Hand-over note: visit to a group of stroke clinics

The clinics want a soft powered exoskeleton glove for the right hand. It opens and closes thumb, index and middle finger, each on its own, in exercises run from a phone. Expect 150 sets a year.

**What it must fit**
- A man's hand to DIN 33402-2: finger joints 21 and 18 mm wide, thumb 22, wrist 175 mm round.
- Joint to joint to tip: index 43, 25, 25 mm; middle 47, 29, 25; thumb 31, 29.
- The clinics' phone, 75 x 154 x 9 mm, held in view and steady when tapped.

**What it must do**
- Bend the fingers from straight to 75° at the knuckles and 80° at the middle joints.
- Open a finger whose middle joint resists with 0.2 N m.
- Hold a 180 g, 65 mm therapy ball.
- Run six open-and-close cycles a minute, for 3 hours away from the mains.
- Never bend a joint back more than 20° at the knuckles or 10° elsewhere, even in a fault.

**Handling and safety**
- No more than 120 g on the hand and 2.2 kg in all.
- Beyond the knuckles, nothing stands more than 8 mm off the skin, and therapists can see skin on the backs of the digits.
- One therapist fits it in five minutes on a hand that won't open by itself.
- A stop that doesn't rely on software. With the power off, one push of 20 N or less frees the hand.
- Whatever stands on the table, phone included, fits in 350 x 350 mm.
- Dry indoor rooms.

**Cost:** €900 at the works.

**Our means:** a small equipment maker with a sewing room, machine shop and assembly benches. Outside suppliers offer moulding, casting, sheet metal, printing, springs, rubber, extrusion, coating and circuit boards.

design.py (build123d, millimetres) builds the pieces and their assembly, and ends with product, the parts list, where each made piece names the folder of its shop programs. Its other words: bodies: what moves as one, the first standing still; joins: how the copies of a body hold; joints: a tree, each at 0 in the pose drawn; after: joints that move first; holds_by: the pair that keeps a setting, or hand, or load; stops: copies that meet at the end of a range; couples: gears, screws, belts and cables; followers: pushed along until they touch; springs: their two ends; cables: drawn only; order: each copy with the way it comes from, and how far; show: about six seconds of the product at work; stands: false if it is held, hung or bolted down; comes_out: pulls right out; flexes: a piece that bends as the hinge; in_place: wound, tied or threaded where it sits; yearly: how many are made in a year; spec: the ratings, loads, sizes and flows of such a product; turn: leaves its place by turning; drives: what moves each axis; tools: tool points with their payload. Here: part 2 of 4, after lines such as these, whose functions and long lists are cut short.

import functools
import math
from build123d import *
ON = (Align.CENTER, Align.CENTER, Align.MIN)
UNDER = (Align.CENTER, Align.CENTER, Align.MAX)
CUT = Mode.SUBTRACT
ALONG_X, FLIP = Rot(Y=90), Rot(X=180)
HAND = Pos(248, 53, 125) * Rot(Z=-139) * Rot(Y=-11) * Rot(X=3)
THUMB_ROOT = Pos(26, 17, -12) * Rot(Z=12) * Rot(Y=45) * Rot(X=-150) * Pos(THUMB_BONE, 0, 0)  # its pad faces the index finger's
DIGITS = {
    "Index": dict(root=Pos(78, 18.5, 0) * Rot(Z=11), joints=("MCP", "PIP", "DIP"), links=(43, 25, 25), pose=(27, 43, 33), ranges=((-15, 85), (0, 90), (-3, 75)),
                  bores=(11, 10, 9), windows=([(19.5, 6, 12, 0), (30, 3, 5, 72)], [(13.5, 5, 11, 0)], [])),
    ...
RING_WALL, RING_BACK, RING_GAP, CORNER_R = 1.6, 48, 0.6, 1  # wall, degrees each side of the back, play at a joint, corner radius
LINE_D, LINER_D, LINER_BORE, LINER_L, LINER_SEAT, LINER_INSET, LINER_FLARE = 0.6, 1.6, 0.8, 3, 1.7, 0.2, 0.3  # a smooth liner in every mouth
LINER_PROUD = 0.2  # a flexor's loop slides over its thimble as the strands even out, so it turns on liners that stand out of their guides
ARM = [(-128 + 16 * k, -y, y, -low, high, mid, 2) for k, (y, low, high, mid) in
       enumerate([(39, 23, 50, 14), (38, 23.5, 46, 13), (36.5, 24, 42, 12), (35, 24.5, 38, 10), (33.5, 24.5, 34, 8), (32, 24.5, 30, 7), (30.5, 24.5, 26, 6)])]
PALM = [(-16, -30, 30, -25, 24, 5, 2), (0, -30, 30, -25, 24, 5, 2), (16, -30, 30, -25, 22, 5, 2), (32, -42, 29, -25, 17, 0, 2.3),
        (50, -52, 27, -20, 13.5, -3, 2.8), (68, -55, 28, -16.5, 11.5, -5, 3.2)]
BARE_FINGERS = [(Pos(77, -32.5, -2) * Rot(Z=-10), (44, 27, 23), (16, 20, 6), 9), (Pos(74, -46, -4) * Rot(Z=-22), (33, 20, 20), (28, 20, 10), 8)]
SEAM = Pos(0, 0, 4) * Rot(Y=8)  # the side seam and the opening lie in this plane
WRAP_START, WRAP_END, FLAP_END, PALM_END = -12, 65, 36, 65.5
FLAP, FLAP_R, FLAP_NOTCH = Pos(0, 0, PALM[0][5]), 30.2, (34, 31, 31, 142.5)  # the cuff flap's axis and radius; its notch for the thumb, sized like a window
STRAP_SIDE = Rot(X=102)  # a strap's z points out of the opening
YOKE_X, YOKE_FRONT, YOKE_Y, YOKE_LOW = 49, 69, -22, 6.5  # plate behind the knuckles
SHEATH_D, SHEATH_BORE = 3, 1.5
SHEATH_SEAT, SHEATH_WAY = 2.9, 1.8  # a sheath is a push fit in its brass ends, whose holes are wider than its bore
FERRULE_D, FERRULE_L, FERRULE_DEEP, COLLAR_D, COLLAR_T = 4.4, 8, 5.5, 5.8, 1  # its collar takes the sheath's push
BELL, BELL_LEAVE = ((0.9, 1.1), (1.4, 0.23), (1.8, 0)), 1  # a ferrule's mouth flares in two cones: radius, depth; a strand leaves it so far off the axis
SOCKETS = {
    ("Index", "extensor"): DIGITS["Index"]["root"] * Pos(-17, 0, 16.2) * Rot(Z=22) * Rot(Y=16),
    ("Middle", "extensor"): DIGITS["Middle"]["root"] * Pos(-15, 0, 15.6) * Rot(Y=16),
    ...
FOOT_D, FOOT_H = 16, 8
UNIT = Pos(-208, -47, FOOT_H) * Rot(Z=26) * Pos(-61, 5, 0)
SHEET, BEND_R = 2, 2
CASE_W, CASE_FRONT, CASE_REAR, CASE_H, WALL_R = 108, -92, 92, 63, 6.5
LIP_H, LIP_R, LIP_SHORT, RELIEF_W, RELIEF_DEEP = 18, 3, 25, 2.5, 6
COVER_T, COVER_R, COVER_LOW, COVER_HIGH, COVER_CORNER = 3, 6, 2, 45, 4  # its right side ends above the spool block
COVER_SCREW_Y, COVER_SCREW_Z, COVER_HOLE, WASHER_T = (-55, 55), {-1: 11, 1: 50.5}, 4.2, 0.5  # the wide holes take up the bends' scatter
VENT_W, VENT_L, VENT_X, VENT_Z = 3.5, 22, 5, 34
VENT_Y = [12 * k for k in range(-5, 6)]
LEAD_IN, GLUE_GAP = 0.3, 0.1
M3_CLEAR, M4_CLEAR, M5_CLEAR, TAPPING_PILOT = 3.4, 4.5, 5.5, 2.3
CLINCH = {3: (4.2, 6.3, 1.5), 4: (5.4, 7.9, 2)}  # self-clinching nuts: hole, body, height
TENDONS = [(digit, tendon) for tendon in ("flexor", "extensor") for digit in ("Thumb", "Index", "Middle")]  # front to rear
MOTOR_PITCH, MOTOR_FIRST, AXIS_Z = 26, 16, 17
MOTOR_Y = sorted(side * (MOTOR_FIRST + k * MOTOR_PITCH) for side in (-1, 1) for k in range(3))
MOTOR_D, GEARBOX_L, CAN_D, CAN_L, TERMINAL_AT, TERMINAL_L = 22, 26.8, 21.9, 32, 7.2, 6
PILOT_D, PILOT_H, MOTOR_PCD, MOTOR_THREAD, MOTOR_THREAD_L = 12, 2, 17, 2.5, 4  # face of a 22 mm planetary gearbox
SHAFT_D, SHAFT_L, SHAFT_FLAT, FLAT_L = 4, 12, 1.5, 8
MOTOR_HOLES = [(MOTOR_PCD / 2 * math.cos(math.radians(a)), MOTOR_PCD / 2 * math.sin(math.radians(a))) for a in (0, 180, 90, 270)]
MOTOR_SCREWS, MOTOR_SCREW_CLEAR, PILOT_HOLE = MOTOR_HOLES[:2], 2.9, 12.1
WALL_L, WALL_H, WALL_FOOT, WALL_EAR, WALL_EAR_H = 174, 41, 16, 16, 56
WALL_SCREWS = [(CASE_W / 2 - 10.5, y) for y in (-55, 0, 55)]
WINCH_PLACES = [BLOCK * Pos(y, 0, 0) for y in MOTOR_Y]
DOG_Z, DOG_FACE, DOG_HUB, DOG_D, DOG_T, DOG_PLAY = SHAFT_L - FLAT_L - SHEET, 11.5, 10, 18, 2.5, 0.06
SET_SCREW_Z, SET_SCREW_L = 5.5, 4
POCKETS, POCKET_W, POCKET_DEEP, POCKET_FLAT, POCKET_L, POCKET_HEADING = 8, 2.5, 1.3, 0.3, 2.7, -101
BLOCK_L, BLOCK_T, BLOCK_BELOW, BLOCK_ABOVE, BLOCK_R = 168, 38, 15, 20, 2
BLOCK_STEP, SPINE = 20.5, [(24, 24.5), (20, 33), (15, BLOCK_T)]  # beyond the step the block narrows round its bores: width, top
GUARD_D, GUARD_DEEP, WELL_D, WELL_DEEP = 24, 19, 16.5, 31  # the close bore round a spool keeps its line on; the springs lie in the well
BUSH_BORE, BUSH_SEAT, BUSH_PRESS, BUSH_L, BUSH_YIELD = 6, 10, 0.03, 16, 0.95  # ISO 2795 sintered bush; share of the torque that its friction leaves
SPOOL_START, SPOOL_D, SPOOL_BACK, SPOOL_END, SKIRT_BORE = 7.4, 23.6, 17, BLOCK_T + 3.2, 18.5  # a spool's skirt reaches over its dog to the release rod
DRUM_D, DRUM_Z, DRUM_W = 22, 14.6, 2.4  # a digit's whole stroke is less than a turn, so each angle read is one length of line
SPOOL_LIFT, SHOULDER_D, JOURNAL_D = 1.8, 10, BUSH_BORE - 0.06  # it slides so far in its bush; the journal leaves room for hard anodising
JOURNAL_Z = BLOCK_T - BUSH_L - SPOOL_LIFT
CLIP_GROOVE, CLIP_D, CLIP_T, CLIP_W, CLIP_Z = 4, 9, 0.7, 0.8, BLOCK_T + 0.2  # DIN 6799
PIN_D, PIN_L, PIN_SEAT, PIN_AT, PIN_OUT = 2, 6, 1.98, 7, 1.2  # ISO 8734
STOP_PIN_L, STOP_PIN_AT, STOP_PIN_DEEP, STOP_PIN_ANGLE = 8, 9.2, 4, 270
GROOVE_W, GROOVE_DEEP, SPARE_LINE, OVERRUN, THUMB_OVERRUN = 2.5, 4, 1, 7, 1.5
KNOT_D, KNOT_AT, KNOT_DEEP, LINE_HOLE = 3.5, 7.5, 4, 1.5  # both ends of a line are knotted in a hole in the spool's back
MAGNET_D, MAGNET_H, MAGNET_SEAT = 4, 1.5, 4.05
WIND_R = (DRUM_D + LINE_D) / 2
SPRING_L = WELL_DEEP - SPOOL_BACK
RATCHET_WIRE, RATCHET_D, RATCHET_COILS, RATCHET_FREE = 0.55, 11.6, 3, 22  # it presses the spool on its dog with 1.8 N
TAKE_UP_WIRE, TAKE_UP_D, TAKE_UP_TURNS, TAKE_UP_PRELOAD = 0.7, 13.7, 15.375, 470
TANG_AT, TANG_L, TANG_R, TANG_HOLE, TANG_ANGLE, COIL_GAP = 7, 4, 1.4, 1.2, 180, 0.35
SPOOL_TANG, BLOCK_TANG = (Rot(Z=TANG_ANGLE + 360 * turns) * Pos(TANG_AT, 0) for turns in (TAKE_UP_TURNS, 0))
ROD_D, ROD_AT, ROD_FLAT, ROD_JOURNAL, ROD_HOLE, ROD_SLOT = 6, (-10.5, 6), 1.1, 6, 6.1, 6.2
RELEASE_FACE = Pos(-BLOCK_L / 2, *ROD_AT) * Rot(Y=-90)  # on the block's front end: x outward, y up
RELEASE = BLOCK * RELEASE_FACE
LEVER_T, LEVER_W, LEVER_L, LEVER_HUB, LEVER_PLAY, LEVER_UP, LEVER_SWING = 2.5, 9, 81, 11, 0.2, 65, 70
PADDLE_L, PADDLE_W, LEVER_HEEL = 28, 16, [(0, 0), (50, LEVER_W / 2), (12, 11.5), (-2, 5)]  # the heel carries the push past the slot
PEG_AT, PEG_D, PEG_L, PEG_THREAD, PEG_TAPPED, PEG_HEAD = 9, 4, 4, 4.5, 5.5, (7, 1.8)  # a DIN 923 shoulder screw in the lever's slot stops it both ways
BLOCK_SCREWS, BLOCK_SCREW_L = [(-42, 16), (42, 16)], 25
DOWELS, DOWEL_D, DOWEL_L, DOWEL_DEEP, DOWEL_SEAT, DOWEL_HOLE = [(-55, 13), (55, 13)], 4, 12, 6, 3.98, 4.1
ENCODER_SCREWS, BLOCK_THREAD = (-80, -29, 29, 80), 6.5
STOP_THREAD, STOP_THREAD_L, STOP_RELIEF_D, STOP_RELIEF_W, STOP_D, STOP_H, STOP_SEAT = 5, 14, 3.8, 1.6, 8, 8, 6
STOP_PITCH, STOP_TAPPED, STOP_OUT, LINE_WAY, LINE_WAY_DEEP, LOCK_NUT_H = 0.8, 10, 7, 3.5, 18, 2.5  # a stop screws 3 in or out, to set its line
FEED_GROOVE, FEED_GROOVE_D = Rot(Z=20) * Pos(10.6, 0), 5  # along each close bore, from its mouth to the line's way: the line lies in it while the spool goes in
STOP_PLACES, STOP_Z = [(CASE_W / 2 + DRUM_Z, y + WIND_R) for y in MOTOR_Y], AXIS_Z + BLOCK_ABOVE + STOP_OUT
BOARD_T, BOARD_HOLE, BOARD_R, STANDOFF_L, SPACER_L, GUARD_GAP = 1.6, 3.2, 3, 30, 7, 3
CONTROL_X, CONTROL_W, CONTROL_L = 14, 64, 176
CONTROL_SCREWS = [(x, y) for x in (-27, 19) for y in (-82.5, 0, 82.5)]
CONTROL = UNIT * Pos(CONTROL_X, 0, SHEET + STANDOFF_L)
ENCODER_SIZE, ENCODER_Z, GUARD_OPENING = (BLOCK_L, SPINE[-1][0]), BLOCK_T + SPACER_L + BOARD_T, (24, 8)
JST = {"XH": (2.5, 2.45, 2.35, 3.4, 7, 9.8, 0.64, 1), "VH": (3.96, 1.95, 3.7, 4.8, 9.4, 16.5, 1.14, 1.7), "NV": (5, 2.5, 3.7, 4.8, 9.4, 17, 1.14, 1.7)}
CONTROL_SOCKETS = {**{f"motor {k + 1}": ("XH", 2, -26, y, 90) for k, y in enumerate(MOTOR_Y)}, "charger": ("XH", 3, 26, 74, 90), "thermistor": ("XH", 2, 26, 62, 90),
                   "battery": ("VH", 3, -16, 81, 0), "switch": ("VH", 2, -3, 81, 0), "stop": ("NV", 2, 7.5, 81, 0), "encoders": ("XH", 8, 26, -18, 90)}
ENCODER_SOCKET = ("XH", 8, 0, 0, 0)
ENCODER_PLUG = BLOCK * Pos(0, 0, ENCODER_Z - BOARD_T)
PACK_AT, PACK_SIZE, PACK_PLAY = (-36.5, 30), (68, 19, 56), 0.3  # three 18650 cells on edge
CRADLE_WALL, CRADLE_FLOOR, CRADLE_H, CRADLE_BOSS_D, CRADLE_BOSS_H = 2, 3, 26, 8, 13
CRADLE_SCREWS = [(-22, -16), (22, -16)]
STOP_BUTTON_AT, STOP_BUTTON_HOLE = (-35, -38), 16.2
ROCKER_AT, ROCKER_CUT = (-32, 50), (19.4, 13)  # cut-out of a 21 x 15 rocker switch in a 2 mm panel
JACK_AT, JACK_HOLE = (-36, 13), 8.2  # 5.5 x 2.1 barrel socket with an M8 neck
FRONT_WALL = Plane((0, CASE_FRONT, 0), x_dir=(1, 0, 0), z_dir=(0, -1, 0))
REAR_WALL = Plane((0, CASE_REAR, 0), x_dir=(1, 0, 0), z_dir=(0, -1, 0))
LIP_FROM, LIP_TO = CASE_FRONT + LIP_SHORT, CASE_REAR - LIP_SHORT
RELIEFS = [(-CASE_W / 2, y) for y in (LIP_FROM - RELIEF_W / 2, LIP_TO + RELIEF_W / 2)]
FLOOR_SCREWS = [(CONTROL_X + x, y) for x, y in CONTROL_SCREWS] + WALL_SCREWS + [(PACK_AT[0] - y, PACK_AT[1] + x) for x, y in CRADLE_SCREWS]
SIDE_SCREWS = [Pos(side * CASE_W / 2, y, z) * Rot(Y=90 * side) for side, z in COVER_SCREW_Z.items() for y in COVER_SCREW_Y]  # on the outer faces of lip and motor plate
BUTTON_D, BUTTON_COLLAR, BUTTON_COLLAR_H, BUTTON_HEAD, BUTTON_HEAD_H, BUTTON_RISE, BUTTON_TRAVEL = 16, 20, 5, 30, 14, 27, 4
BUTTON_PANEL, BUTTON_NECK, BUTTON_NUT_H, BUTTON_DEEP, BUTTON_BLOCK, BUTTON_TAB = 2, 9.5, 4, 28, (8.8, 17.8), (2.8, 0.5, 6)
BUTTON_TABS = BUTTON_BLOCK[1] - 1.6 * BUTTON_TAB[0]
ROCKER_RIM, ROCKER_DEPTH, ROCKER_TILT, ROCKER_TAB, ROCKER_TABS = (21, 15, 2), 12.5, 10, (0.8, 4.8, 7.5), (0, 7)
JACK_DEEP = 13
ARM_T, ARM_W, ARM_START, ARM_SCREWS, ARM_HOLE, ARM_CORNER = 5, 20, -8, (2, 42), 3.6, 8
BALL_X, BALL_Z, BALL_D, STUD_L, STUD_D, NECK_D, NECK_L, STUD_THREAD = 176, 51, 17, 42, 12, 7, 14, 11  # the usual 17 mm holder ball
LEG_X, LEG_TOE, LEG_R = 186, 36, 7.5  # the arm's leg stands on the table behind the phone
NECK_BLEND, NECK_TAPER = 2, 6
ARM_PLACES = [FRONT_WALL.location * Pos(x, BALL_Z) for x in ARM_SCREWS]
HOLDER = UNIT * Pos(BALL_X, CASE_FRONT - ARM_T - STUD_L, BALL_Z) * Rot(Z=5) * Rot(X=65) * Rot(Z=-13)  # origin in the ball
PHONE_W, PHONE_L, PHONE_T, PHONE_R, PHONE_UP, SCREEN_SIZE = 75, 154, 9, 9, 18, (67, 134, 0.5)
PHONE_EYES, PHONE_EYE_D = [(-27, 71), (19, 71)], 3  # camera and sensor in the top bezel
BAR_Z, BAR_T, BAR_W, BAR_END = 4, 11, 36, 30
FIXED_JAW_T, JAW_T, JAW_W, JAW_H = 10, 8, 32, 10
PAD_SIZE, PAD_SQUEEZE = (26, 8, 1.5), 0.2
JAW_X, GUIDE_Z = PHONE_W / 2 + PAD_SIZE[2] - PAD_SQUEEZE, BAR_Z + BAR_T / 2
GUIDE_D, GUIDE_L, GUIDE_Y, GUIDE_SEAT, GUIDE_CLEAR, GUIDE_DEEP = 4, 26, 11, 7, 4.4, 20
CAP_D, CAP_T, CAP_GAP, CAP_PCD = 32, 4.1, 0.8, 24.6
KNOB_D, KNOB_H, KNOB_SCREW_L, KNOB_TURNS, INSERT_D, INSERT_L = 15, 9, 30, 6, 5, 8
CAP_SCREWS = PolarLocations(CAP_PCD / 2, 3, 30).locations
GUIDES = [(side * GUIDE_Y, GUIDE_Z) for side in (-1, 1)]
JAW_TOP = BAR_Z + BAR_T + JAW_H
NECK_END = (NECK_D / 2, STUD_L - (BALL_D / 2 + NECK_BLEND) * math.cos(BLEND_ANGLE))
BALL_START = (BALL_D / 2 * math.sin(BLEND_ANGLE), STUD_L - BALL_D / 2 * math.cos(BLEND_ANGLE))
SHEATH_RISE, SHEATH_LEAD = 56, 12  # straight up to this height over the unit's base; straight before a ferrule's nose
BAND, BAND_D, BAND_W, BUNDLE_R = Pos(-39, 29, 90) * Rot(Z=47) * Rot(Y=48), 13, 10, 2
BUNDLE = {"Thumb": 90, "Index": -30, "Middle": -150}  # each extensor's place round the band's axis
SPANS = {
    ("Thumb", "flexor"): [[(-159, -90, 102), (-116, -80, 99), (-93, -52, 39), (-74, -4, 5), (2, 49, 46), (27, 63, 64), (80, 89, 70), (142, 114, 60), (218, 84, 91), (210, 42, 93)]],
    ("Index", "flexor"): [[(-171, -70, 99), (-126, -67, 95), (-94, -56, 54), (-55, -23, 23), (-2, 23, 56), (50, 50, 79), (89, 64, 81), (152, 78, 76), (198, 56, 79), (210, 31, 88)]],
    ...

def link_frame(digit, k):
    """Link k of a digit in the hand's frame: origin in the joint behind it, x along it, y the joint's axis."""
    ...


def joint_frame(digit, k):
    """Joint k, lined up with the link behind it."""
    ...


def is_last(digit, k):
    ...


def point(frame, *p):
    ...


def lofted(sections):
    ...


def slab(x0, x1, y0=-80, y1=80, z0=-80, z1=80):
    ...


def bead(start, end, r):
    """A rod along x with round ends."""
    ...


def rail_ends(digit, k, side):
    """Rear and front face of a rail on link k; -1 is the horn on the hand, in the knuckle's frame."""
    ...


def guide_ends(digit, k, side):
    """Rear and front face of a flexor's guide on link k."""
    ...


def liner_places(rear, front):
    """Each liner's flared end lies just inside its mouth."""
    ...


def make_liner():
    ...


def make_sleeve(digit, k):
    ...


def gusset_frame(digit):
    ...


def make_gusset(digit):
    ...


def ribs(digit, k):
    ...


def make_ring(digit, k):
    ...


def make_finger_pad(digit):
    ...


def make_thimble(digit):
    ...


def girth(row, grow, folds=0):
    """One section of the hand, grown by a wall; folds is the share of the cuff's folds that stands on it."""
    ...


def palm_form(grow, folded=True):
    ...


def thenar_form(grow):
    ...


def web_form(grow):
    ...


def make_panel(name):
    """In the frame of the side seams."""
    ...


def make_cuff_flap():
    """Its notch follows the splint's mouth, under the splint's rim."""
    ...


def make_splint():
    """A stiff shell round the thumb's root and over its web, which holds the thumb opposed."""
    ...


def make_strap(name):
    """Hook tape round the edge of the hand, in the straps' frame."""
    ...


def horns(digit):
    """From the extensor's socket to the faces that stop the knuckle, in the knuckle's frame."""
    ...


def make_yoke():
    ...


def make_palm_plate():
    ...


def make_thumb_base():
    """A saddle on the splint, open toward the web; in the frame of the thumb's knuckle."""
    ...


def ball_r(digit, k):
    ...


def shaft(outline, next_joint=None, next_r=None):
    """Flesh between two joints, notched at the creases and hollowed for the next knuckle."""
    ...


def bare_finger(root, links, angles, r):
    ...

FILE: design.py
def make_hand():
    with BuildPart() as hand:
        add(lofted([girth(row, 0) for row in ARM + PALM[:1]]))
        add(palm_form(0, folded=False) & slab(ARM[0][0], PALM_END))
        with Locations(Pos(PALM_END + 2, 0, -3.5) * Rot(Z=90)):  # knuckles of the bare fingers
            add(bead(PALM[-1][1] + 2, YOKE_Y - 2, 11.5))
        add(thenar_form(0))
        add(web_form(0))
        for digit, d in DIGITS.items():
            r = ball_r(digit, 0)
            with Locations(d["root"]):
                add(shaft([(-20, r - 1.4), (-10, r - 0.7), (0, r - 0.4)], 0, r))
        for finger in BARE_FINGERS:
            add(bare_finger(*finger))
    return hand.part


# ---------------------------------------------------------------- sheaths and their ends
def turned(outline):
    """A round piece from its outline of radius, z."""
    with BuildPart() as piece:
        with BuildSketch(Plane.XZ):
            Polygon(*outline, align=None)
        revolve(axis=Axis.Z)
    return piece.part


def drilled_depth(pitch, depth):
    """How deep the full diameter of a tap drill goes under a blind thread."""
    return depth + 2 * pitch


def tapped_hole(d, pitch, depth):
    core, deep = (d - pitch) / 2, drilled_depth(pitch, depth)
    return turned([(0, 0), (d / 2, 0), (d / 2, -depth), (core, -depth), (core, -deep), (0, -deep - 0.6 * core)])


@functools.cache
def sheath_path(digit, tendon):
    """Straight in the stop, the band and the ferrule, and hanging free between them."""
    stop, socket = UNIT * Pos(*STOP_PLACES[TENDONS.index((digit, tendon))]), HAND * SOCKETS[digit, tendon]
    straights = [(point(stop, 0, 0, STOP_Z + STOP_H - STOP_SEAT), point(stop, 0, 0, SHEATH_RISE)),
                 (point(socket, -SHEATH_LEAD, 0, 0), point(socket, FERRULE_DEEP - FERRULE_L, 0, 0))]
    if tendon == "extensor":
        place = BAND * Rot(Z=BUNDLE[digit])
        straights.insert(1, (point(place, BUNDLE_R, 0, -BAND_W / 2), point(place, BUNDLE_R, 0, BAND_W / 2)))
    edges = [Edge.make_line(*straights[0])]
    for through, (start, end) in zip(SPANS[digit, tendon], straights[1:]):
        points = [edges[-1] @ 1, *map(Vector, through), start]
        edges += [Edge.make_spline(points, tangents=[edges[-1] % 1, (end - start).normalized()], scale=False), Edge.make_line(start, end)]
    return edges


def make_sheath(digit, tendon):
    path = sheath_path(digit, tendon)
    with BuildPart() as sheath:
        with BuildSketch(Plane(path[0] @ 0, z_dir=path[0] % 0)):
            Circle(SHEATH_D / 2)
            Circle(SHEATH_BORE / 2, mode=CUT)
        sweep(path=Wire(path))
    return sheath.part


def make_band():
    with BuildPart() as band:
        with BuildSketch():
            Circle(BAND_D / 2)
            Circle(BUNDLE_R, mode=CUT)
            with PolarLocations(BUNDLE_R, 3, BUNDLE["Thumb"]):
                Circle(SHEATH_D / 2, mode=CUT)
        extrude(amount=BAND_W / 2, both=True)
        fillet(band.edges().filter_by(GeomType.CIRCLE).filter_by(lambda e: e.radius > BAND_D / 3), 1.5)
    return band.part


def make_ferrule():  # nose at z = 0
    r, collar, seat, floor = FERRULE_D / 2, COLLAR_D / 2, SHEATH_SEAT / 2, FERRULE_L - FERRULE_DEEP
    return turned([*BELL, (r - LEAD_IN / 2, 0), (r, LEAD_IN / 2), (r, FERRULE_L - COLLAR_T), (collar, FERRULE_L - COLLAR_T), (collar, FERRULE_L),
                   (seat + 0.2, FERRULE_L), (seat, FERRULE_L - 0.2), (seat, floor), (SHEATH_WAY / 2, floor)])


def make_sheath_stop():  # its knurled head begins at z = 0
    r, thread, relief, hole, seat = STOP_D / 2, STOP_THREAD / 2, STOP_RELIEF_D / 2, SHEATH_WAY / 2, SHEATH_SEAT / 2
    return turned([(hole, LEAD_IN - STOP_THREAD_L), (hole + LEAD_IN, -STOP_THREAD_L), (relief, -STOP_THREAD_L), (thread, thread - relief - STOP_THREAD_L),
                   (thread, -STOP_RELIEF_W), (relief, -STOP_RELIEF_W), (relief, 0), (r, 0), (r, STOP_H - 0.4), (r - 0.4, STOP_H), (seat + LEAD_IN, STOP_H),
                   (seat, STOP_H - LEAD_IN), (seat, STOP_H - STOP_SEAT), (hole, STOP_H - STOP_SEAT)])


# ---------------------------------------------------------------- winches
def blind_hole(d, depth):
    return turned([(0, 0), (d / 2, 0), (d / 2, -depth), (0, -depth - 0.3 * d)])


def flatted_circle(d, flat):
    """A circle with a flat on its +x side, so far from the centre."""
    with BuildSketch() as section:
        Circle(d / 2)
        with Locations((flat, 0)):
            Rectangle(d, d, align=(Align.MIN, Align.CENTER), mode=CUT)
    return section.sketch


def make_spool():
    rim, skirt, drum, shoulder, journal, groove, magnet = (d / 2 for d in (SPOOL_D, SKIRT_BORE, DRUM_D, SHOULDER_D, JOURNAL_D, CLIP_GROOVE, MAGNET_SEAT))
    near, far = DRUM_Z - DRUM_W / 2, DRUM_Z + DRUM_W / 2
    with BuildPart() as spool:
        add(turned([(0, DOG_FACE), (skirt, DOG_FACE), (skirt, SPOOL_START), (rim - LEAD_IN, SPOOL_START), (rim, SPOOL_START + LEAD_IN), (rim, near), (drum, near), (drum, far), (rim, far),
                    (rim, SPOOL_BACK - LEAD_IN), (rim - LEAD_IN, SPOOL_BACK), (shoulder, SPOOL_BACK), (shoulder, JOURNAL_Z - LEAD_IN), (shoulder - LEAD_IN, JOURNAL_Z), (journal, JOURNAL_Z),
                    (journal, CLIP_Z), (groove, CLIP_Z), (groove, CLIP_Z + CLIP_W), (journal, CLIP_Z + CLIP_W), (journal, SPOOL_END - LEAD_IN), (journal - LEAD_IN, SPOOL_END),
                    (magnet, SPOOL_END), (magnet, SPOOL_END - MAGNET_H), (0, SPOOL_END - MAGNET_H)]))
        with PolarLocations(PIN_AT, 2):
            Cylinder(PIN_SEAT / 2, SPOOL_BACK, align=ON, mode=CUT)
        with Locations(SPOOL_TANG):
            Cylinder(TANG_HOLE / 2, SPOOL_BACK, align=ON, mode=CUT)
        with Locations(Rot(Z=STOP_PIN_ANGLE) * Pos(STOP_PIN_AT, 0, SPOOL_BACK)):
            add(blind_hole(PIN_SEAT, STOP_PIN_DEEP + 0.5), mode=CUT)
        with Locations((0, KNOT_AT, SPOOL_BACK)):
            add(blind_hole(KNOT_D, KNOT_DEEP), mode=CUT)
        with Locations(Pos(0, KNOT_AT, DRUM_Z) * Rot(X=-90)):
            Cylinder(LINE_HOLE / 2, DRUM_D, align=ON, mode=CUT)
    return spool.part


def ratchet_pocket():
    """Steep about its origin, and rising along x to the dog's face."""
    with BuildPart() as pocket:
        for z, length in ((-POCKET_DEEP, POCKET_FLAT), (0, POCKET_L)):
            with BuildSketch(Plane.XY.offset(z)):
                with Locations((length / 2, 0)):
                    SlotCenterToCenter(length, POCKET_W)
        loft(ruled=True)
    return pocket.part


def make_dog():
    hub, rim, under = DOG_HUB / 2, DOG_D / 2, DOG_FACE - DOG_T
    with BuildPart() as dog:
        add(turned([(0, DOG_Z), (hub - LEAD_IN, DOG_Z), (hub, DOG_Z + LEAD_IN), (hub, under), (rim - LEAD_IN, under), (rim, under + LEAD_IN),
                    (rim, DOG_FACE - LEAD_IN), (rim - LEAD_IN, DOG_FACE), (0, DOG_FACE)]))
        extrude(flatted_circle(SHAFT_D + DOG_PLAY, SHAFT_FLAT + DOG_PLAY / 2), amount=DOG_FACE, mode=CUT)
        with PolarLocations(PIN_AT, POCKETS):
            with Locations(Pos(0, 0, DOG_FACE) * Rot(Z=POCKET_HEADING)):
                add(ratchet_pocket(), mode=CUT)
        with Locations(Pos(0, 0, SET_SCREW_Z) * ALONG_X):
            Cylinder(1.5, DOG_HUB, align=ON, mode=CUT)
    return dog.part


def make_take_up_spring():
    with BuildPart() as spring:
        with Locations((0, 0, COIL_GAP)):
            add(make_tube(TAKE_UP_D + TAKE_UP_WIRE, TAKE_UP_D - TAKE_UP_WIRE, SPRING_L - 2 * COIL_GAP))
        with Locations(SPOOL_TANG * Pos(0, 0, -TANG_L), BLOCK_TANG * Pos(0, 0, SPRING_L + TANG_L) * FLIP):
            Cylinder(TAKE_UP_WIRE / 2, TANG_L + COIL_GAP + TAKE_UP_WIRE / 2, align=ON)
    return spring.part


def make_bush():
    with BuildPart() as bush:
        add(make_tube(BUSH_SEAT + BUSH_PRESS, BUSH_BORE, BUSH_L))
        chamfer(bush.edges().filter_by(GeomType.CIRCLE), LEAD_IN)
    return bush.part


def groove_ends(digit, tendon):
    """Angles of the centres of a stop groove's round ends."""
    (low, high), play = spool_range(digit, tendon), math.degrees((GROOVE_W - PIN_D) / 2 / STOP_PIN_AT)
    return STOP_PIN_ANGLE + low + play, STOP_PIN_ANGLE + high - play


def make_spool_block():
    guard, well, seat = GUARD_D / 2, WELL_D / 2, BUSH_SEAT / 2
    with BuildPart() as block:
        with BuildSketch():
            with Locations((0, (BLOCK_ABOVE - BLOCK_BELOW) / 2)):
                RectangleRounded(BLOCK_L, BLOCK_ABOVE + BLOCK_BELOW, BLOCK_R)
        extrude(amount=BLOCK_STEP)
        for width, top in SPINE:
            Box(BLOCK_L, width, top, align=ON)
        with BuildSketch(Plane.XY.offset(GUARD_DEEP)):
            for y, tendon in zip(MOTOR_Y, TENDONS):
                start, end = groove_ends(*tendon)
                with Locations(Pos(y, 0) * Rot(Z=start)):
                    SlotArc(Edge.make_circle(STOP_PIN_AT, start_angle=0, end_angle=end - start), GROOVE_W)
        extrude(amount=GROOVE_DEEP, mode=CUT)
        with Locations(*[(y, 0, 0) for y in MOTOR_Y]):
            add(turned([(0, 0), (guard + LEAD_IN, 0), (guard, LEAD_IN), (guard, GUARD_DEEP), (well, GUARD_DEEP), (well, WELL_DEEP), (seat, WELL_DEEP),
                        (seat, BLOCK_T - LEAD_IN), (seat + LEAD_IN, BLOCK_T), (0, BLOCK_T)]), mode=CUT)
            with Locations(BLOCK_TANG):
                Cylinder(TANG_HOLE / 2, BLOCK_T, align=ON, mode=CUT)
            with Locations(Pos(WIND_R, BLOCK_ABOVE, DRUM_Z) * Rot(X=-90)):
                add(tapped_hole(STOP_THREAD, STOP_PITCH, STOP_TAPPED), mode=CUT)
                add(blind_hole(LINE_WAY, LINE_WAY_DEEP), mode=CUT)
            with Locations(FEED_GROOVE):
                Cylinder(FEED_GROOVE_D / 2, DRUM_Z, align=ON, mode=CUT)
        with BuildSketch(Plane.XZ.offset(BLOCK_BELOW)):  # the release rod bears on this slot's wall between the spools
            with Locations((0, ROD_AT[1])):
                SlotOverall(BLOCK_L - 2 * ROD_JOURNAL, ROD_SLOT)
        extrude(amount=-BLOCK_BELOW - ROD_AT[0] - ROD_SLOT / 2, mode=CUT)
        with Locations(RELEASE_FACE):
            Cylinder(ROD_HOLE / 2, BLOCK_L, align=UNDER, mode=CUT)
            with Locations((PEG_AT, 0)):
                add(tapped_hole(3, 0.5, PEG_TAPPED), mode=CUT)
        with Locations(*BLOCK_SCREWS):
            Cylinder(M4_CLEAR / 2, BLOCK_STEP, align=ON, mode=CUT)
        with Locations(*DOWELS):
            r = DOWEL_SEAT / 2
            add(turned([(0, 0), (r + LEAD_IN, 0), (r, LEAD_IN), (r, DOWEL_DEEP + 1), (0, DOWEL_DEEP + 1 + 0.6 * r)]), mode=CUT)
        with Locations(*[(x, 0, BLOCK_T) for x in ENCODER_SCREWS]):
            add(tapped_hole(3, 0.5, BLOCK_THREAD), mode=CUT)
    return block.part


def make_release_rod():
    """Round only in the block's front wall; the lever seats on the flat before it."""
    with BuildPart() as rod:
        with Locations((0, 0, LEVER_T)):
            Cylinder(ROD_D / 2, BLOCK_L + LEVER_T, align=UNDER)
        chamfer(rod.edges().filter_by(GeomType.CIRCLE), LEAD_IN)
        with Locations((ROD_FLAT, 0, 0), (ROD_FLAT, 0, -ROD_JOURNAL - BLOCK_L)):
            Box(ROD_D, ROD_D, BLOCK_L, align=(Align.MIN, Align.CENTER, Align.MIN), mode=CUT)
    return rod.part


def lever_face():
    """The release lever's flat part, with its arm along x."""
    with BuildSketch() as face:
        track = Edge.make_circle(PEG_AT, start_angle=-LEVER_UP, end_angle=LEVER_SWING - LEVER_UP)
        Circle(LEVER_HUB / 2)
        SlotArc(track, PEG_D + LEVER_PLAY + 2 * LEVER_T)
        Rectangle(LEVER_L, LEVER_W, align=(Align.MIN, Align.CENTER))
        Polygon(*LEVER_HEEL, align=None)
        fillet([face.vertices().group_by(Axis.X)[-1].sort_by(Axis.Y)[0], face.vertices().sort_by(Axis.Y)[-1]], LIP_R)
        play = math.degrees(LEVER_PLAY / 2 / PEG_AT)
        SlotArc(Edge.make_circle(PEG_AT, start_angle=play - LEVER_UP, end_angle=LEVER_SWING - LEVER_UP - play), PEG_D + LEVER_PLAY, mode=CUT)
        add(flatted_circle(ROD_D + LEVER_PLAY, ROD_FLAT + LEVER_PLAY / 2), rotation=-LEVER_UP, mode=CUT)
    return face.sketch


def make_release_lever():
    with BuildPart() as lever:
        extrude(lever_face(), amount=LEVER_T, dir=(0, 0, 1))
        with BuildSketch(Plane.YZ.offset(LEVER_L)):  # the paddle is bent over the block
            with Locations((LEVER_W / 2, -LEVER_T)):
                Circle(2 * LEVER_T)
                Circle(LEVER_T, mode=CUT)
                Rectangle(2 * LEVER_T, 2 * LEVER_T, align=Align.MIN, mode=Mode.INTERSECT)
            with Locations((LEVER_W / 2 + LEVER_T, -PADDLE_W)):
                Rectangle(LEVER_T, PADDLE_W - LEVER_T, align=Align.MIN)
        extrude(amount=-PADDLE_L)
        fillet(lever.edges().filter_by(Axis.Y).group_by(Axis.Z)[0], LIP_R)
    return lever.part


def make_gearbox():
    with BuildPart() as box:
        Cylinder(MOTOR_D / 2, GEARBOX_L, align=UNDER)
        chamfer(box.edges(), 0.4)
        with BuildSketch(Plane.XY.offset(-MOTOR_THREAD_L - 1), Plane.XY.offset(2 - GEARBOX_L)):
            Circle(MOTOR_D / 2)
            Circle(MOTOR_D / 2 - 0.4, mode=CUT)
        extrude(amount=0.5, mode=CUT)  # joints of front cover, ring gear and motor flange
        Cylinder(PILOT_D / 2, PILOT_H, align=ON)
        with Locations(*MOTOR_HOLES):
            Cylinder(MOTOR_THREAD / 2, MOTOR_THREAD_L, align=UNDER, mode=CUT)
        Cylinder(SHAFT_D / 2 + 0.1, 2 * MOTOR_THREAD_L, mode=CUT)
    return box.part


def make_motor():
    with BuildPart() as motor:
        with Locations((0, 0, -GEARBOX_L)):
            Cylinder(CAN_D / 2, CAN_L, align=UNDER)
        fillet(motor.edges().group_by(Axis.Z)[0], 0.7)
        with Locations((0, 0, -GEARBOX_L - CAN_L)):
            Cylinder(3.5, 2, align=UNDER)  # rear bearing
            with GridLocations(2 * TERMINAL_AT, 0, 2, 1):
                Box(0.5, 2, TERMINAL_L, align=UNDER)
    return motor.part


def make_motor_shaft():
    with BuildPart() as shaft:
        with Locations((0, 0, SHAFT_L)):
            Cylinder(SHAFT_D / 2, SHAFT_L + MOTOR_THREAD_L, align=UNDER)
        chamfer(shaft.edges().group_by(Axis.Z)[-1], 0.4)
        with Locations((SHAFT_FLAT + SHAFT_D / 2, 0, SHAFT_L)):
            Box(SHAFT_D, SHAFT_D, FLAT_L, align=UNDER, mode=CUT)
    return shaft.part


def make_tube(outside, bore, length):
    with BuildPart() as tube:
        Cylinder(outside / 2, length, align=ON)
        if bore:
            Cylinder(bore / 2, length, align=ON, mode=CUT)
    return tube.part


# ---------------------------------------------------------------- case
def channel(plane, start, end, high, length):
    """The base's sheet bent to a U, its section on a plane."""
    with BuildPart() as bent:
        with BuildSketch(plane) as section:
            for inset, mode in ((0, Mode.ADD), (SHEET, CUT)):
                with Locations((start + inset, inset)):
                    RectangleRounded(end - start - 2 * inset, 2 * high, BEND_R + SHEET - inset, align=Align.MIN, mode=mode)
            with Locations((start, 0)):
                Rectangle(end - start, high, align=Align.MIN, mode=Mode.INTERSECT)
        extrude(section.sketch, amount=length, dir=plane.z_dir)
    return bent.part


def make_base():
    with BuildPart() as base:
        add(channel(Plane.YZ.offset(-CASE_W / 2), CASE_FRONT, CASE_REAR, CASE_H, CASE_W))
        fillet(base.edges().filter_by(Axis.Y).group_by(Axis.Z)[-1], WALL_R)
        add(slab(-CASE_W / 2, 0, LIP_FROM, LIP_TO), mode=CUT)
        add(channel(Plane.XZ.offset(-LIP_TO), -CASE_W / 2, CASE_W / 2, LIP_H, LIP_TO - LIP_FROM) & slab(-CASE_W, 0))
        fillet(base.edges().filter_by(Axis.X).filter_by_position(Axis.Z, LIP_H - 0.1, LIP_H + 0.1), LIP_R)
        with BuildSketch():
            with Locations(*RELIEFS):
                SlotOverall(2 * RELIEF_DEEP, RELIEF_W)
            with Locations(*FLOOR_SCREWS):
                Circle(M3_CLEAR / 2)
        extrude(amount=SHEET, mode=CUT)
        with Locations(*SIDE_SCREWS[:2], *ARM_PLACES):
            Cylinder(CLINCH[3][0] / 2, SHEET, align=UNDER, mode=CUT)
        with Locations(FRONT_WALL.location * Pos(*ROCKER_AT)):
            Box(*ROCKER_CUT, SHEET, align=UNDER, mode=CUT)
        with Locations(REAR_WALL.location * Pos(*JACK_AT)):
            Cylinder(JACK_HOLE / 2, SHEET, align=ON, mode=CUT)
    return base.part

def wall_face(stock=0):
    """The motor plate's upright face, as y and z of the unit; the holes that line up motors and block keep so much stock for the drill."""
    with BuildSketch() as face:
        Rectangle(WALL_L, WALL_H, align=(Align.CENTER, Align.MIN))
        with Locations(*[(y, 0) for y in COVER_SCREW_Y]):
            Rectangle(WALL_EAR, WALL_EAR_H, align=(Align.CENTER, Align.MIN))
        fillet(face.vertices().filter_by(lambda v: v.Y > 0), LIP_R)
        with Locations(*[(y, COVER_SCREW_Z[1]) for y in COVER_SCREW_Y]):
            Circle(CLINCH[3][0] / 2, mode=CUT)
        with Locations((0, AXIS_Z)):
            with Locations(*[(y, 0) for y in MOTOR_Y]):
                Circle(PILOT_HOLE / 2 - stock, mode=CUT)
                with Locations(*MOTOR_SCREWS):
                    Circle(MOTOR_SCREW_CLEAR / 2, mode=CUT)
            with Locations(*DOWELS):
                Circle(DOWEL_HOLE / 2 - stock, mode=CUT)
            with Locations(*BLOCK_SCREWS):
                Circle(CLINCH[4][0] / 2, mode=CUT)
    return face.sketch


def make_motor_plate():
    with BuildPart() as plate:
        with Locations((0, 0, SHEET)):
            add(channel(Plane.XZ.offset(-WALL_L / 2), -CASE_W / 2, CASE_W / 2, WALL_EAR_H, WALL_L))
        with BuildSketch(Plane.YZ.offset(CASE_W / 2)):
            add(wall_face())
        extrude(amount=-WALL_FOOT, mode=Mode.INTERSECT)
        fillet(plate.edges().filter_by(Axis.Z).group_by(Axis.X)[0], LIP_R)
        with Locations(*WALL_SCREWS):
            Cylinder(CLINCH[3][0] / 2, 2 * SHEET, align=ON, mode=CUT)
    return plate.part


def make_cover():
    with BuildPart() as cover:
        with BuildSketch(FRONT_WALL):
            for out, mode in ((COVER_T, Mode.ADD), (0, CUT)):
                RectangleRounded(CASE_W + 2 * out, 2 * (CASE_H + out), COVER_R + out, mode=mode)
            with Locations((0, COVER_LOW)):
                Rectangle(2 * CASE_W, 2 * CASE_H, align=(Align.CENTER, Align.MIN), mode=Mode.INTERSECT)
        extrude(amount=CASE_FRONT - CASE_REAR)
        add(slab(0, CASE_W, CASE_FRONT, CASE_REAR, z1=COVER_HIGH), mode=CUT)
        fillet(cover.edges().filter_by(Axis.X).filter_by_position(Axis.Z, 0, COVER_HIGH), COVER_CORNER)
        with BuildSketch(Plane.XY.offset(CASE_H)):
            with Locations(STOP_BUTTON_AT):
                Circle(STOP_BUTTON_HOLE / 2)
            with Locations(*[(VENT_X, y) for y in VENT_Y]):
                SlotOverall(VENT_L, VENT_W)
        extrude(amount=COVER_T, mode=CUT)
        with BuildSketch(Plane.YZ.offset(-CASE_W / 2)):  # air comes in behind the motors
            with Locations(*[(y, VENT_Z) for y in VENT_Y]):
                SlotOverall(VENT_L, VENT_W, rotation=90)
        extrude(amount=-COVER_T, mode=CUT)
        with Locations(*SIDE_SCREWS):
            Cylinder(COVER_HOLE / 2, COVER_T, align=ON, mode=CUT)
    return cover.part


def make_cradle():
    length, width = (size + 2 * PACK_PLAY for size in PACK_SIZE[:2])
    with BuildPart() as cradle:
        with BuildSketch():
            RectangleRounded(length + 2 * CRADLE_WALL, width + 2 * CRADLE_WALL, CRADLE_WALL + 2)
        extrude(amount=CRADLE_H)
        with BuildSketch():
            with Locations(*[(x, y + CRADLE_BOSS_D / 4) for x, y in CRADLE_SCREWS]):
                SlotOverall(1.5 * CRADLE_BOSS_D, CRADLE_BOSS_D, rotation=90)
        extrude(amount=CRADLE_BOSS_H)
        with BuildSketch(Plane.XY.offset(CRADLE_FLOOR)):
            RectangleRounded(length, width, 2)
        extrude(amount=CRADLE_H, mode=CUT)
        chamfer(cradle.faces().sort_by(Axis.Z)[-1].inner_wires()[0].edges(), 0.6)
        with Locations(*CRADLE_SCREWS):
            Cylinder(TAPPING_PILOT / 2, CRADLE_BOSS_H, align=ON, mode=CUT)
    return cradle.part


def make_pack():
    length, width, high = PACK_SIZE
    with BuildPart() as pack:
        Box(length, width, high, align=ON)
        fillet(pack.edges(), 3)
    return pack.part


def make_pad(length, width, thick):
    with BuildPart() as pad:
        with BuildSketch():
            RectangleRounded(length, width, 2)
        extrude(amount=thick)
    return pad.part


def make_foot():
    return turned([(0, 0), (FOOT_D / 2, 0), (0.42 * FOOT_D, -FOOT_H), (0, -FOOT_H)])


# ---------------------------------------------------------------- boards and electric units
def socket_frame(socket):
    return Pos(socket[2], socket[3], BOARD_T) * Rot(Z=socket[4])


def pin_places(series, ways):
    return [((k - (ways - 1) / 2) * JST[series][0], 0) for k in range(ways)]


def bare_board(size, screws, sockets):
    with BuildPart() as board:
        with BuildSketch():
            RectangleRounded(*size, BOARD_R)
            with Locations(*screws):
                Circle(BOARD_HOLE / 2, mode=CUT)
        extrude(amount=BOARD_T)
        for socket in sockets:
            with Locations(*[socket_frame(socket) * Pos(*pin) for pin in pin_places(*socket[:2])]):
                Cylinder(JST[socket[0]][-1] / 2, BOARD_T, align=UNDER, mode=CUT)
    return board.part


def make_control_board():
    return bare_board((CONTROL_W, CONTROL_L), CONTROL_SCREWS, CONTROL_SOCKETS.values())


def make_encoder_board():
    return bare_board(ENCODER_SIZE, [(x, 0) for x in ENCODER_SCREWS], [ENCODER_SOCKET])


def make_encoder_guard():
    with BuildPart() as guard:
        with BuildSketch():
            RectangleRounded(*ENCODER_SIZE, BOARD_R)
            RectangleRounded(*GUARD_OPENING, CORNER_R, mode=CUT)
            with Locations(*[(x, 0) for x in ENCODER_SCREWS]):
                Circle(M3_CLEAR / 2, mode=CUT)
        extrude(amount=COVER_T)
    return guard.part


def plug_form(series, ways):
    """A plug's housing with the rib that keys it."""
    pitch, end, front, back, high, top = JST[series][:6]
    with BuildPart() as form:
        with BuildSketch(Plane.XY.offset(2)):
            with Locations((0, (front - back) / 2)):
                Rectangle((ways - 1) * pitch + 2 * end - 1.6, front + back - 1.6)
            with Locations((0, front - 0.8)):
                Rectangle(1.5, 1.6)
        extrude(amount=top - 2)
    return form.part


def make_socket(series, ways):
    pitch, end, front, back, high, top, pin, hole = JST[series]
    with BuildPart() as socket:
        with Locations((0, (front - back) / 2)):
            Box((ways - 1) * pitch + 2 * end, front + back, high, align=ON)
        add(plug_form(series, ways), mode=CUT)
        with Locations(*pin_places(series, ways)):
            Box(pin, pin, 3.4, align=UNDER)
    return socket.part


def make_plug(series, ways):
    pitch, top = JST[series][0], JST[series][5]
    with BuildPart() as plug:
        add(plug_form(series, ways))
        with Locations(*[(x, y, top) for x, y in pin_places(series, ways)]):
            Box(0.7 * pitch, 0.7 * pitch, 1, align=UNDER, mode=CUT)
    return plug.part


def make_button_body():
    with BuildPart() as body:
        Cylinder(BUTTON_COLLAR / 2, BUTTON_COLLAR_H, align=ON)
        fillet(body.edges().group_by(Axis.Z)[-1], 1.2)
        Cylinder(BUTTON_D / 2, BUTTON_NECK, align=UNDER)
        with Locations((0, 0, BUTTON_COLLAR_H)):
            Cylinder(0.41 * BUTTON_D + 0.15, BUTTON_TRAVEL + 0.8, align=UNDER, mode=CUT)  # the head's stem slides here
    return body.part


def make_button_head():
    with BuildPart() as head:
        with Locations((0, 0, BUTTON_RISE)):
            Cylinder(BUTTON_HEAD / 2, BUTTON_HEAD_H, align=UNDER)
        fillet(head.edges().group_by(Axis.Z)[-1], BUTTON_HEAD_H / 2)
        fillet(head.edges().group_by(Axis.Z)[0], 1.5)
        with Locations((0, 0, BUTTON_COLLAR_H - 0.8)):
            Cylinder(0.41 * BUTTON_D, BUTTON_RISE - BUTTON_COLLAR_H - 2, align=ON)
    return head.part


def make_button_nut():
    with BuildPart() as nut:
        with BuildSketch(Plane.XY.offset(-BUTTON_PANEL)):
            Circle(BUTTON_COLLAR / 2)
            Circle(BUTTON_D / 2, mode=CUT)
            with PolarLocations(BUTTON_COLLAR / 2, 12):
                Circle(1, mode=CUT)
        extrude(amount=-BUTTON_NUT_H)
    return nut.part


def make_button_contacts():
    with BuildPart() as contacts:
        with Locations((0, 0, -BUTTON_NECK)):
            Box(BUTTON_COLLAR, BUTTON_COLLAR, 6, align=UNDER)  # coupling on the body's end
        fillet(contacts.edges().filter_by(Axis.Z), 2)
        with Locations((0, 0, -BUTTON_DEEP)):
            with GridLocations(BUTTON_BLOCK[0], 0, 2, 1):
                Box(BUTTON_BLOCK[0] - 0.3, BUTTON_BLOCK[1], BUTTON_DEEP - BUTTON_NECK - 6, align=ON)
            with GridLocations(BUTTON_BLOCK[0], BUTTON_TABS, 2, 2):
                Box(*BUTTON_TAB, align=UNDER)
    return contacts.part


def make_switch_housing():
    length, width = ROCKER_CUT
    with BuildPart() as housing:
        Box(*ROCKER_RIM, align=ON)
        fillet(housing.edges().filter_by(Axis.Z), 1)
        chamfer(housing.faces().sort_by(Axis.Z)[-1].edges(), 0.5)
        Box(length - 0.3, width - 0.3, ROCKER_DEPTH, align=UNDER)
        with BuildSketch(Plane.XZ):  # snap wedges
            end = length / 2 - 0.2
            Polygon((end, 0.3 - SHEET), (end + 0.75, -SHEET - 0.8), (end, -0.65 * ROCKER_DEPTH), align=None)
            mirror(about=Plane.YZ)
        extrude(amount=0.22 * width, both=True)
        with Locations((0, 0, -4.6)):  # well for the rocker
            Box(length - 2.3, width - 1.7, ROCKER_DEPTH, align=ON, mode=CUT)
        with Locations((0, 0, ROCKER_RIM[2] / 2)):
            Cylinder(0.65, width - 0.8, rotation=(90, 0, 0), mode=CUT)
        with Locations(*[(x, 0, -ROCKER_DEPTH) for x in ROCKER_TABS]):
            Box(*ROCKER_TAB, align=UNDER)
    return housing.part


def make_switch_rocker():  # about its pivot
    r = ROCKER_CUT[0] / 2 - 1.3
    end = 1.3 + r * math.tan(math.radians(ROCKER_TILT))
    with BuildPart() as rocker:
        with BuildSketch(Plane.XZ):
            Circle(r)
            Polygon((0, 1.3), (-r, end), (-r, -2), (r, -2), (r, end), align=None, mode=Mode.INTERSECT)
        extrude(amount=ROCKER_CUT[1] / 2 - 1, both=True)
        Cylinder(0.6, ROCKER_CUT[1] - 0.9, rotation=(90, 0, 0))
    return rocker.part


def make_jack():
    return turned([(0, -JACK_DEEP), (3.25, -JACK_DEEP), (3.25, -8), (4, -8), (4, 0), (5, 0), (5, 2), (2.85, 2), (2.85, -8), (1, -8), (1, 1), (0, 1)])


# ---------------------------------------------------------------- phone holder
def arm_face(drop):
    """The arm's upright face, with its leg reaching so far below the ball."""
    with BuildSketch() as face:
        end = LEG_X + ARM_W / 2
        Polygon((ARM_START, ARM_W / 2), (ARM_START, -ARM_W / 2), (end - ARM_W, -ARM_W / 2), (end - ARM_W, -drop), (end, -drop), (end, ARM_W / 2), align=None)
        fillet(face.vertices().filter_by(lambda v: v.Y > -drop + 1), ARM_CORNER)
        with Locations(*[(x, 0) for x in ARM_SCREWS]):
            Circle(ARM_HOLE / 2, mode=CUT)
        with Locations((BALL_X, 0)):
            Circle(M5_CLEAR / 2, mode=CUT)
    return face.sketch


def make_arm():
    """On the front wall's face, with its origin at the ball's height."""
    bend = LEG_R + ARM_T
    with BuildPart() as arm:
        extrude(arm_face(BALL_Z - bend), amount=ARM_T, dir=(0, 0, 1))
        with BuildSketch(Plane.YZ.offset(LEG_X)):
            with Locations((bend - BALL_Z, bend)):
                Circle(bend)
                Circle(LEG_R, mode=CUT)
                Rectangle(bend, bend, align=Align.MAX, mode=Mode.INTERSECT)
            with Locations((-BALL_Z, bend)):
                Rectangle(ARM_T, LEG_TOE - bend, align=Align.MIN)
        extrude(amount=ARM_W / 2, both=True)
        fillet(arm.edges().filter_by(Axis.Y).group_by(Axis.Z)[-1], LEG_R)
    return arm.part


def make_ball_stud():
    r, shoulder = STUD_D / 2, STUD_L - NECK_L
    with BuildPart() as stud:
        with BuildSketch(Plane.XZ):
            with BuildLine():
                side = Polyline((0, STUD_L + BALL_D / 2), (0, 0), (r - 0.4, 0), (r, 0.4), (r, shoulder - NECK_TAPER), (NECK_D / 2, shoulder), NECK_END)
                TangentArc(NECK_END, BALL_START, tangent=(0, 1))
                ThreePointArc(BALL_START, (BALL_D / 2, STUD_L), side @ 0)
            make_face()
        revolve(axis=Axis.Z)
        with Locations(Rot(X=180)):
            add(tapped_hole(5, 0.8, STUD_THREAD), mode=CUT)
    return stud.part


def make_clamp_body():
    left = -JAW_X - FIXED_JAW_T
    with BuildPart() as body:
        with BuildSketch(Plane.XZ):
            Polygon((left, BAR_Z), (BAR_END, BAR_Z), (BAR_END, BAR_Z + BAR_T), (-JAW_X, BAR_Z + BAR_T), (-JAW_X, JAW_TOP), (left, JAW_TOP), align=None)
            fillet(vertices().group_by(Axis.X)[0], 2.5)
        extrude(amount=BAR_W / 2, both=True)
        chamfer(body.faces().filter_by(Axis.Y).edges(), 0.8)
        with Locations((0, 0, BAR_Z)):
            Cylinder(CAP_D / 2, BAR_Z - CAP_GAP / 2, align=UNDER)
        Sphere(BALL_D / 2, mode=CUT)
        with Locations(*CAP_SCREWS):
            Cylinder(TAPPING_PILOT / 2, 10, align=ON, mode=CUT)
        with Locations(Plane.YZ.offset(BAR_END)):
            with Locations(*GUIDES):
                Cylinder(GUIDE_CLEAR / 2, GUIDE_DEEP, align=UNDER, mode=CUT)
            with Locations((0, GUIDE_Z)):
                Cylinder(INSERT_D / 2, INSERT_L + 1, align=UNDER, mode=CUT)
                Cylinder(M4_CLEAR / 2, GUIDE_DEEP + 3, align=UNDER, mode=CUT)
    return body.part


def make_clamp_jaw():
    with BuildPart() as jaw:
        with BuildSketch(Plane.YZ.offset(JAW_X)):
            with Locations((0, (BAR_Z + JAW_TOP) / 2)):
                RectangleRounded(JAW_W, JAW_TOP - BAR_Z, 2)
        extrude(amount=JAW_T)
        fillet(jaw.edges().group_by(Axis.X)[-1], 1.2)
        with Locations(Plane.YZ.offset(JAW_X)):
            with Locations(*GUIDES):
                Cylinder(GUIDE_D / 2 + GLUE_GAP, GUIDE_SEAT, align=ON, mode=CUT)
            with Locations((0, GUIDE_Z)):
                Cylinder(M4_CLEAR / 2, JAW_T, align=ON, mode=CUT)
    return jaw.part


def make_ball_cap():
    with BuildPart() as cap:
        with Locations((0, 0, -CAP_GAP / 2)):
            Cylinder(CAP_D / 2, CAP_T, align=UNDER)
        chamfer(cap.edges().group_by(Axis.Z)[0], 0.5)
        Sphere(BALL_D / 2, mode=CUT)
        with Locations(*CAP_SCREWS):
            Cylinder(BOARD_HOLE / 2, 2 * CAP_T, align=UNDER, mode=CUT)
    return cap.part


def make_knob(length):
    with BuildPart() as knob:
        Cylinder(KNOB_D / 2, KNOB_H, align=ON)
        fillet(knob.edges().group_by(Axis.Z)[-1], 1.2)
        with PolarLocations(KNOB_D / 2 + 0.4, 16):
            Cylinder(0.9, KNOB_H, align=ON, mode=CUT)
        Cylinder(2, length, align=UNDER)
    return knob.part


def make_phone():
    with BuildPart() as phone:
        with BuildSketch():
            RectangleRounded(PHONE_W, PHONE_L, PHONE_R)
        extrude(amount=PHONE_T)
        fillet(phone.edges().group_by(Axis.Z)[0] + phone.edges().group_by(Axis.Z)[-1], 2)
        with Locations((0, 0, PHONE_T - SCREEN_SIZE[2])):
            add(make_pad(*SCREEN_SIZE), mode=CUT)
            with Locations(*PHONE_EYES):
                Cylinder(PHONE_EYE_D / 2, SCREEN_SIZE[2], align=ON, mode=CUT)
    return phone.part


# ---------------------------------------------------------------- fasteners
def make_screw(d, length, head_d, head_h, key, domed=True):
    with BuildPart() as screw:
        Cylinder(head_d / 2, head_h, align=ON)
        fillet(screw.edges().group_by(Axis.Z)[-1], (0.8 if domed else 0.1) * head_h)
        Cylinder(d / 2, length, align=UNDER)
        chamfer(screw.edges().group_by(Axis.Z)[0], 0.12 * d)
        with BuildSketch(Plane.XY.offset(head_h)):
            RegularPolygon(key / 2, 6, major_radius=False)
        extrude(amount=-0.55 * head_h, mode=CUT)
    return screw.part


def make_button_screw(d, length):
    return make_screw(d, length, 1.9 * d, 0.55 * d, 2 if d == 3 else 3)


def make_tapping_screw(length):
    with BuildPart() as screw:
        add(turned([(0, -length), (0.3, -length), (1.45, 2.3 - length), (1.45, 0), (2.75, 0), (2.75, 1.4), (1.8, 2.4), (0, 2.4)]))
        with Locations(Pos(0, 0, 2.4), Pos(0, 0, 2.4) * Rot(Z=90)):
            Box(3, 0.7, 1.3, align=UNDER, mode=CUT)
    return screw.part


def make_set_screw():
    with BuildPart() as screw:
        Cylinder(1.5, SET_SCREW_L, align=UNDER)
        chamfer(screw.edges().group_by(Axis.Z)[0], 0.35)
        with BuildSketch():
            RegularPolygon(0.75, 6, major_radius=False)
        extrude(amount=-1.5, mode=CUT)
    return screw.part


def make_shoulder_screw():  # its shoulder stands on z = 0
    head, top = PEG_HEAD[0] / 2, PEG_L + PEG_HEAD[1]
    with BuildPart() as screw:
        add(turned([(0, -PEG_THREAD), (1.2, -PEG_THREAD), (1.5, LEAD_IN - PEG_THREAD), (1.5, 0), (PEG_D / 2, 0), (PEG_D / 2, PEG_L), (head, PEG_L),
                    (head, top - LEAD_IN), (head - LEAD_IN, top), (0, top)]))
        with Locations((0, 0, top)):
            Box(2 * head, 0.8, 0.9, align=UNDER, mode=CUT)
    return screw.part


def make_hexagon(flats, thread, length, depth):
    """A nut or standoff, tapped to a depth from each end."""
    with BuildPart() as hexagon:
        with BuildSketch():
            RegularPolygon(flats / 2, 6, major_radius=False, rotation=30)
        extrude(amount=length)
        with Locations((0, 0, 0), (0, 0, length - depth)):
            Cylinder(thread / 2, depth, align=ON, mode=CUT)
    return hexagon.part


def make_clinch_nut(d):
    hole, body, high = CLINCH[d]
    return turned([(d / 2, -0.9), (hole / 2, -0.9), (hole / 2, 0), (body / 2, 0), (body / 2, high), (d / 2, high)])


def make_pin(d, length):
    with BuildPart() as pin:
        Cylinder(d / 2, length, align=ON)
        chamfer(pin.edges().filter_by(GeomType.CIRCLE), d / 10)
    return pin.part


def make_clip():
    with BuildPart() as clip:
        with BuildSketch():
            Circle(CLIP_D / 2)
            Circle(CLIP_GROOVE / 2, mode=CUT)
            Rectangle(CLIP_D, 0.83 * CLIP_GROOVE, align=(Align.MIN, Align.CENTER), mode=CUT)
        extrude(amount=CLIP_T)
    return clip.part


def make_insert():
    return turned([(2, -INSERT_L), (INSERT_D / 2, -INSERT_L), (INSERT_D / 2, 0), (2, 0)])


# ---------------------------------------------------------------- the lines on the hand
SHEATH_FRICTION, LINER_FRICTION, BELL_FRICTION = 0.05, 0.05, 0.08  # braided polyethylene on PTFE, on polished ceramic and on brass


def mouths(digit, tendon, side):
    """Where a strand enters and leaves each link, from the ferrule out: the link, and the place in the hand's frame."""
    places = [(-1, SOCKETS[digit, tendon].position)]
    if tendon == "extensor":
        places.append((-1, point(DIGITS[digit]["root"], *rail_ends(digit, -1, side)[1].origin)))
    for k in range(len(DIGITS[digit]["links"])):
        places += [(k, point(link_frame(digit, k), *end.origin)) for end in (rail_ends if tendon == "extensor" else guide_ends)(digit, k, side)]
    return places


@functools.cache
def spans(digit, tendon, k):
    """The ends of both strands across joint k, each in the frame of its own link."""
    behind, before = joint_frame(digit, k).inverse(), link_frame(digit, k).inverse()
    return [next((point(behind, *a), point(before, *b)) for (_, a), (link, b) in zip(run, run[1:]) if link == k) for run in (mouths(digit, tendon, side) for side in (-1, 1))]


def span(digit, tendon, k, angle):
    """The free length of line across joint k."""
    return sum((far.rotate(Axis.Y, angle) - near).length for near, far in spans(digit, tendon, k)) / 2


def stroke(digit, tendon):
    """Line that a digit draws out of the sheath as it closes; a flexor gives line back."""
    return sum(span(digit, tendon, k, high) - span(digit, tendon, k, low) for k, (low, high) in enumerate(DIGITS[digit]["ranges"]))


def driven_joint(tendon):
    return int(tendon == "extensor")


def spool_ratio(digit, tendon):
    """Degrees of the spool to one of a joint, while the whole digit closes."""
    low, high = DIGITS[digit]["ranges"][driven_joint(tendon)]
    return round(stroke(digit, tendon) / WIND_R / math.radians(high - low), 2)


def spool_range(digit, tendon):
    """Degrees from a spool's place to its winding stop, clockwise, and to its paying-out stop."""
    d, k = DIGITS[digit], driven_joint(tendon)
    wound, paid = sorted(spool_ratio(digit, tendon) * (end - d["pose"][k]) for end in d["ranges"][k])
    overrun = THUMB_OVERRUN if (digit, tendon) == ("Thumb", "flexor") else OVERRUN
    return round(wound - math.degrees(overrun / WIND_R)), round(paid + math.degrees(SPARE_LINE / WIND_R))


def liner_seats(digit, k):
    """In the hand's frame. No line slides at the rear of a horn, or at the front of a thimble's rails."""
    if k < 0:
        return [DIGITS[digit]["root"] * liner_places(*ends)[1] for ends in horns(digit)]
    seats = [place for ends in ribs(digit, k) for place in liner_places(*ends)[:1 if is_last(digit, k) else 2]]
    if is_last(digit, k):
        seats += [liner_places(*guide_ends(digit, k, side))[1] * Pos(0, 0, -LINER_INSET - LINER_PROUD) for side in (-1, 1)]
    return [link_frame(digit, k) * place for place in seats]


LINERS = [(digit, k, place) for digit, d in DIGITS.items() for k in range(-1, len(d["links"])) for place in liner_seats(digit, k)]
DOGS = [place * Rot(Z=-math.degrees((POCKET_W - PIN_D) / 2 / PIN_AT)) for place in WINCH_PLACES]  # the pockets' steep ends lie against the pins
LEVER, PEG = RELEASE * Rot(Z=LEVER_UP), RELEASE * Pos(PEG_AT, 0)
FIFTH_FOOT = (LEG_X, CASE_FRONT - LEG_TOE + ARM_W / 2)

if __name__ == "__main__":
    screw_6, screw_8, screw_10, screw_20 = (make_button_screw(3, length) for length in (6, 8, 10, 20))
    gearbox, motor, motor_shaft, dog, spool = make_gearbox(), make_motor(), make_motor_shaft(), make_dog(), make_spool()
    bush, clip, set_screw, stop_pin = make_bush(), make_clip(), make_set_screw(), make_pin(PIN_D, STOP_PIN_L)
    ratchet_spring, take_up_spring = make_tube(RATCHET_D, RATCHET_D - 2 * RATCHET_WIRE, SPRING_L), make_take_up_spring()
    mounting_nut, mounting_screw = make_clinch_nut(4), make_screw(4, BLOCK_SCREW_L, 7, 4, 3, domed=False)
    magnet, drive_pin, dowel = make_tube(MAGNET_D, 0, MAGNET_H), make_pin(PIN_D, PIN_L), make_pin(DOWEL_D, DOWEL_L)
    motor_screw, lock_nut = make_screw(MOTOR_THREAD, 5, 4.5, 2.5, 2, domed=False), make_hexagon(8, STOP_THREAD, LOCK_NUT_H, LOCK_NUT_H)
    sheath_stop, ferrule, liner = make_sheath_stop(), make_ferrule(), make_liner()
    first_ring, thimble, finger_pad = make_ring("Index", 0), make_thimble("Index"), make_finger_pad("Index")
    foot, clinch_nut, standoff = make_foot(), make_clinch_nut(3), make_hexagon(5.5, 3, STANDOFF_L, 8)
    spacer, guard_spacer = make_tube(6, BOARD_HOLE, SPACER_L), make_tube(6, BOARD_HOLE, GUARD_GAP)
    tapping_screw, washer, guide, jaw_pad = make_tapping_screw(13), make_tube(7, BOARD_HOLE, WASHER_T), make_tube(GUIDE_D, 0, GUIDE_L), make_pad(*PAD_SIZE)
    sockets = [(CONTROL * socket_frame(s), s[:2]) for s in CONTROL_SOCKETS.values()] + [(ENCODER_PLUG * socket_frame(ENCODER_SOCKET), ENCODER_SOCKET[:2])]
    small, power, signal = ([place for place, kind in sockets if kind == wanted] for wanted in (("XH", 2), ("VH", 2), ("XH", 8)))
    battery_seat, stop_seat, charger_seat = (CONTROL * socket_frame(CONTROL_SOCKETS[name]) for name in ("battery", "stop", "charger"))
    small_socket, power_socket, signal_socket = make_socket("XH", 2), make_socket("VH", 2), make_socket("XH", 8)
    small_plug, power_plug, signal_plug = make_plug("XH", 2), make_plug("VH", 2), make_plug("XH", 8)
    phone = HOLDER * Pos(0, PHONE_UP, BAR_Z + BAR_T)
    assembly = Compound(children=[
        HAND * SEAM * make_panel("Hand wrap"),  # Hand wrap-1
        HAND * SEAM * make_panel("Palm panel"),  # Palm panel-1
        HAND * FLAP * make_cuff_flap(),  # Cuff flap-1
        HAND * make_splint(),  # Thumb splint-1
        HAND * STRAP_SIDE * make_strap("Wrist strap"),  # Wrist strap-1
        HAND * STRAP_SIDE * make_strap("Hand strap"),  # Hand strap-1
        HAND * make_yoke(),  # Knuckle yoke-1
        HAND * make_palm_plate(),  # Palm plate-1
        HAND * THUMB_ROOT * make_thumb_base(),  # Thumb base-1
        HAND * gusset_frame("Index") * make_gusset("Index"),  # Index gusset-1
        HAND * gusset_frame("Middle") * make_gusset("Middle"),  # Middle gusset-1
        HAND * link_frame("Index", 0) * make_sleeve("Index", 0),  # Index MCP sleeve-1
        HAND * link_frame("Index", 1) * make_sleeve("Index", 1),  # Index PIP sleeve-1
        HAND * link_frame("Index", 2) * make_sleeve("Index", 2),  # Index DIP sleeve-1
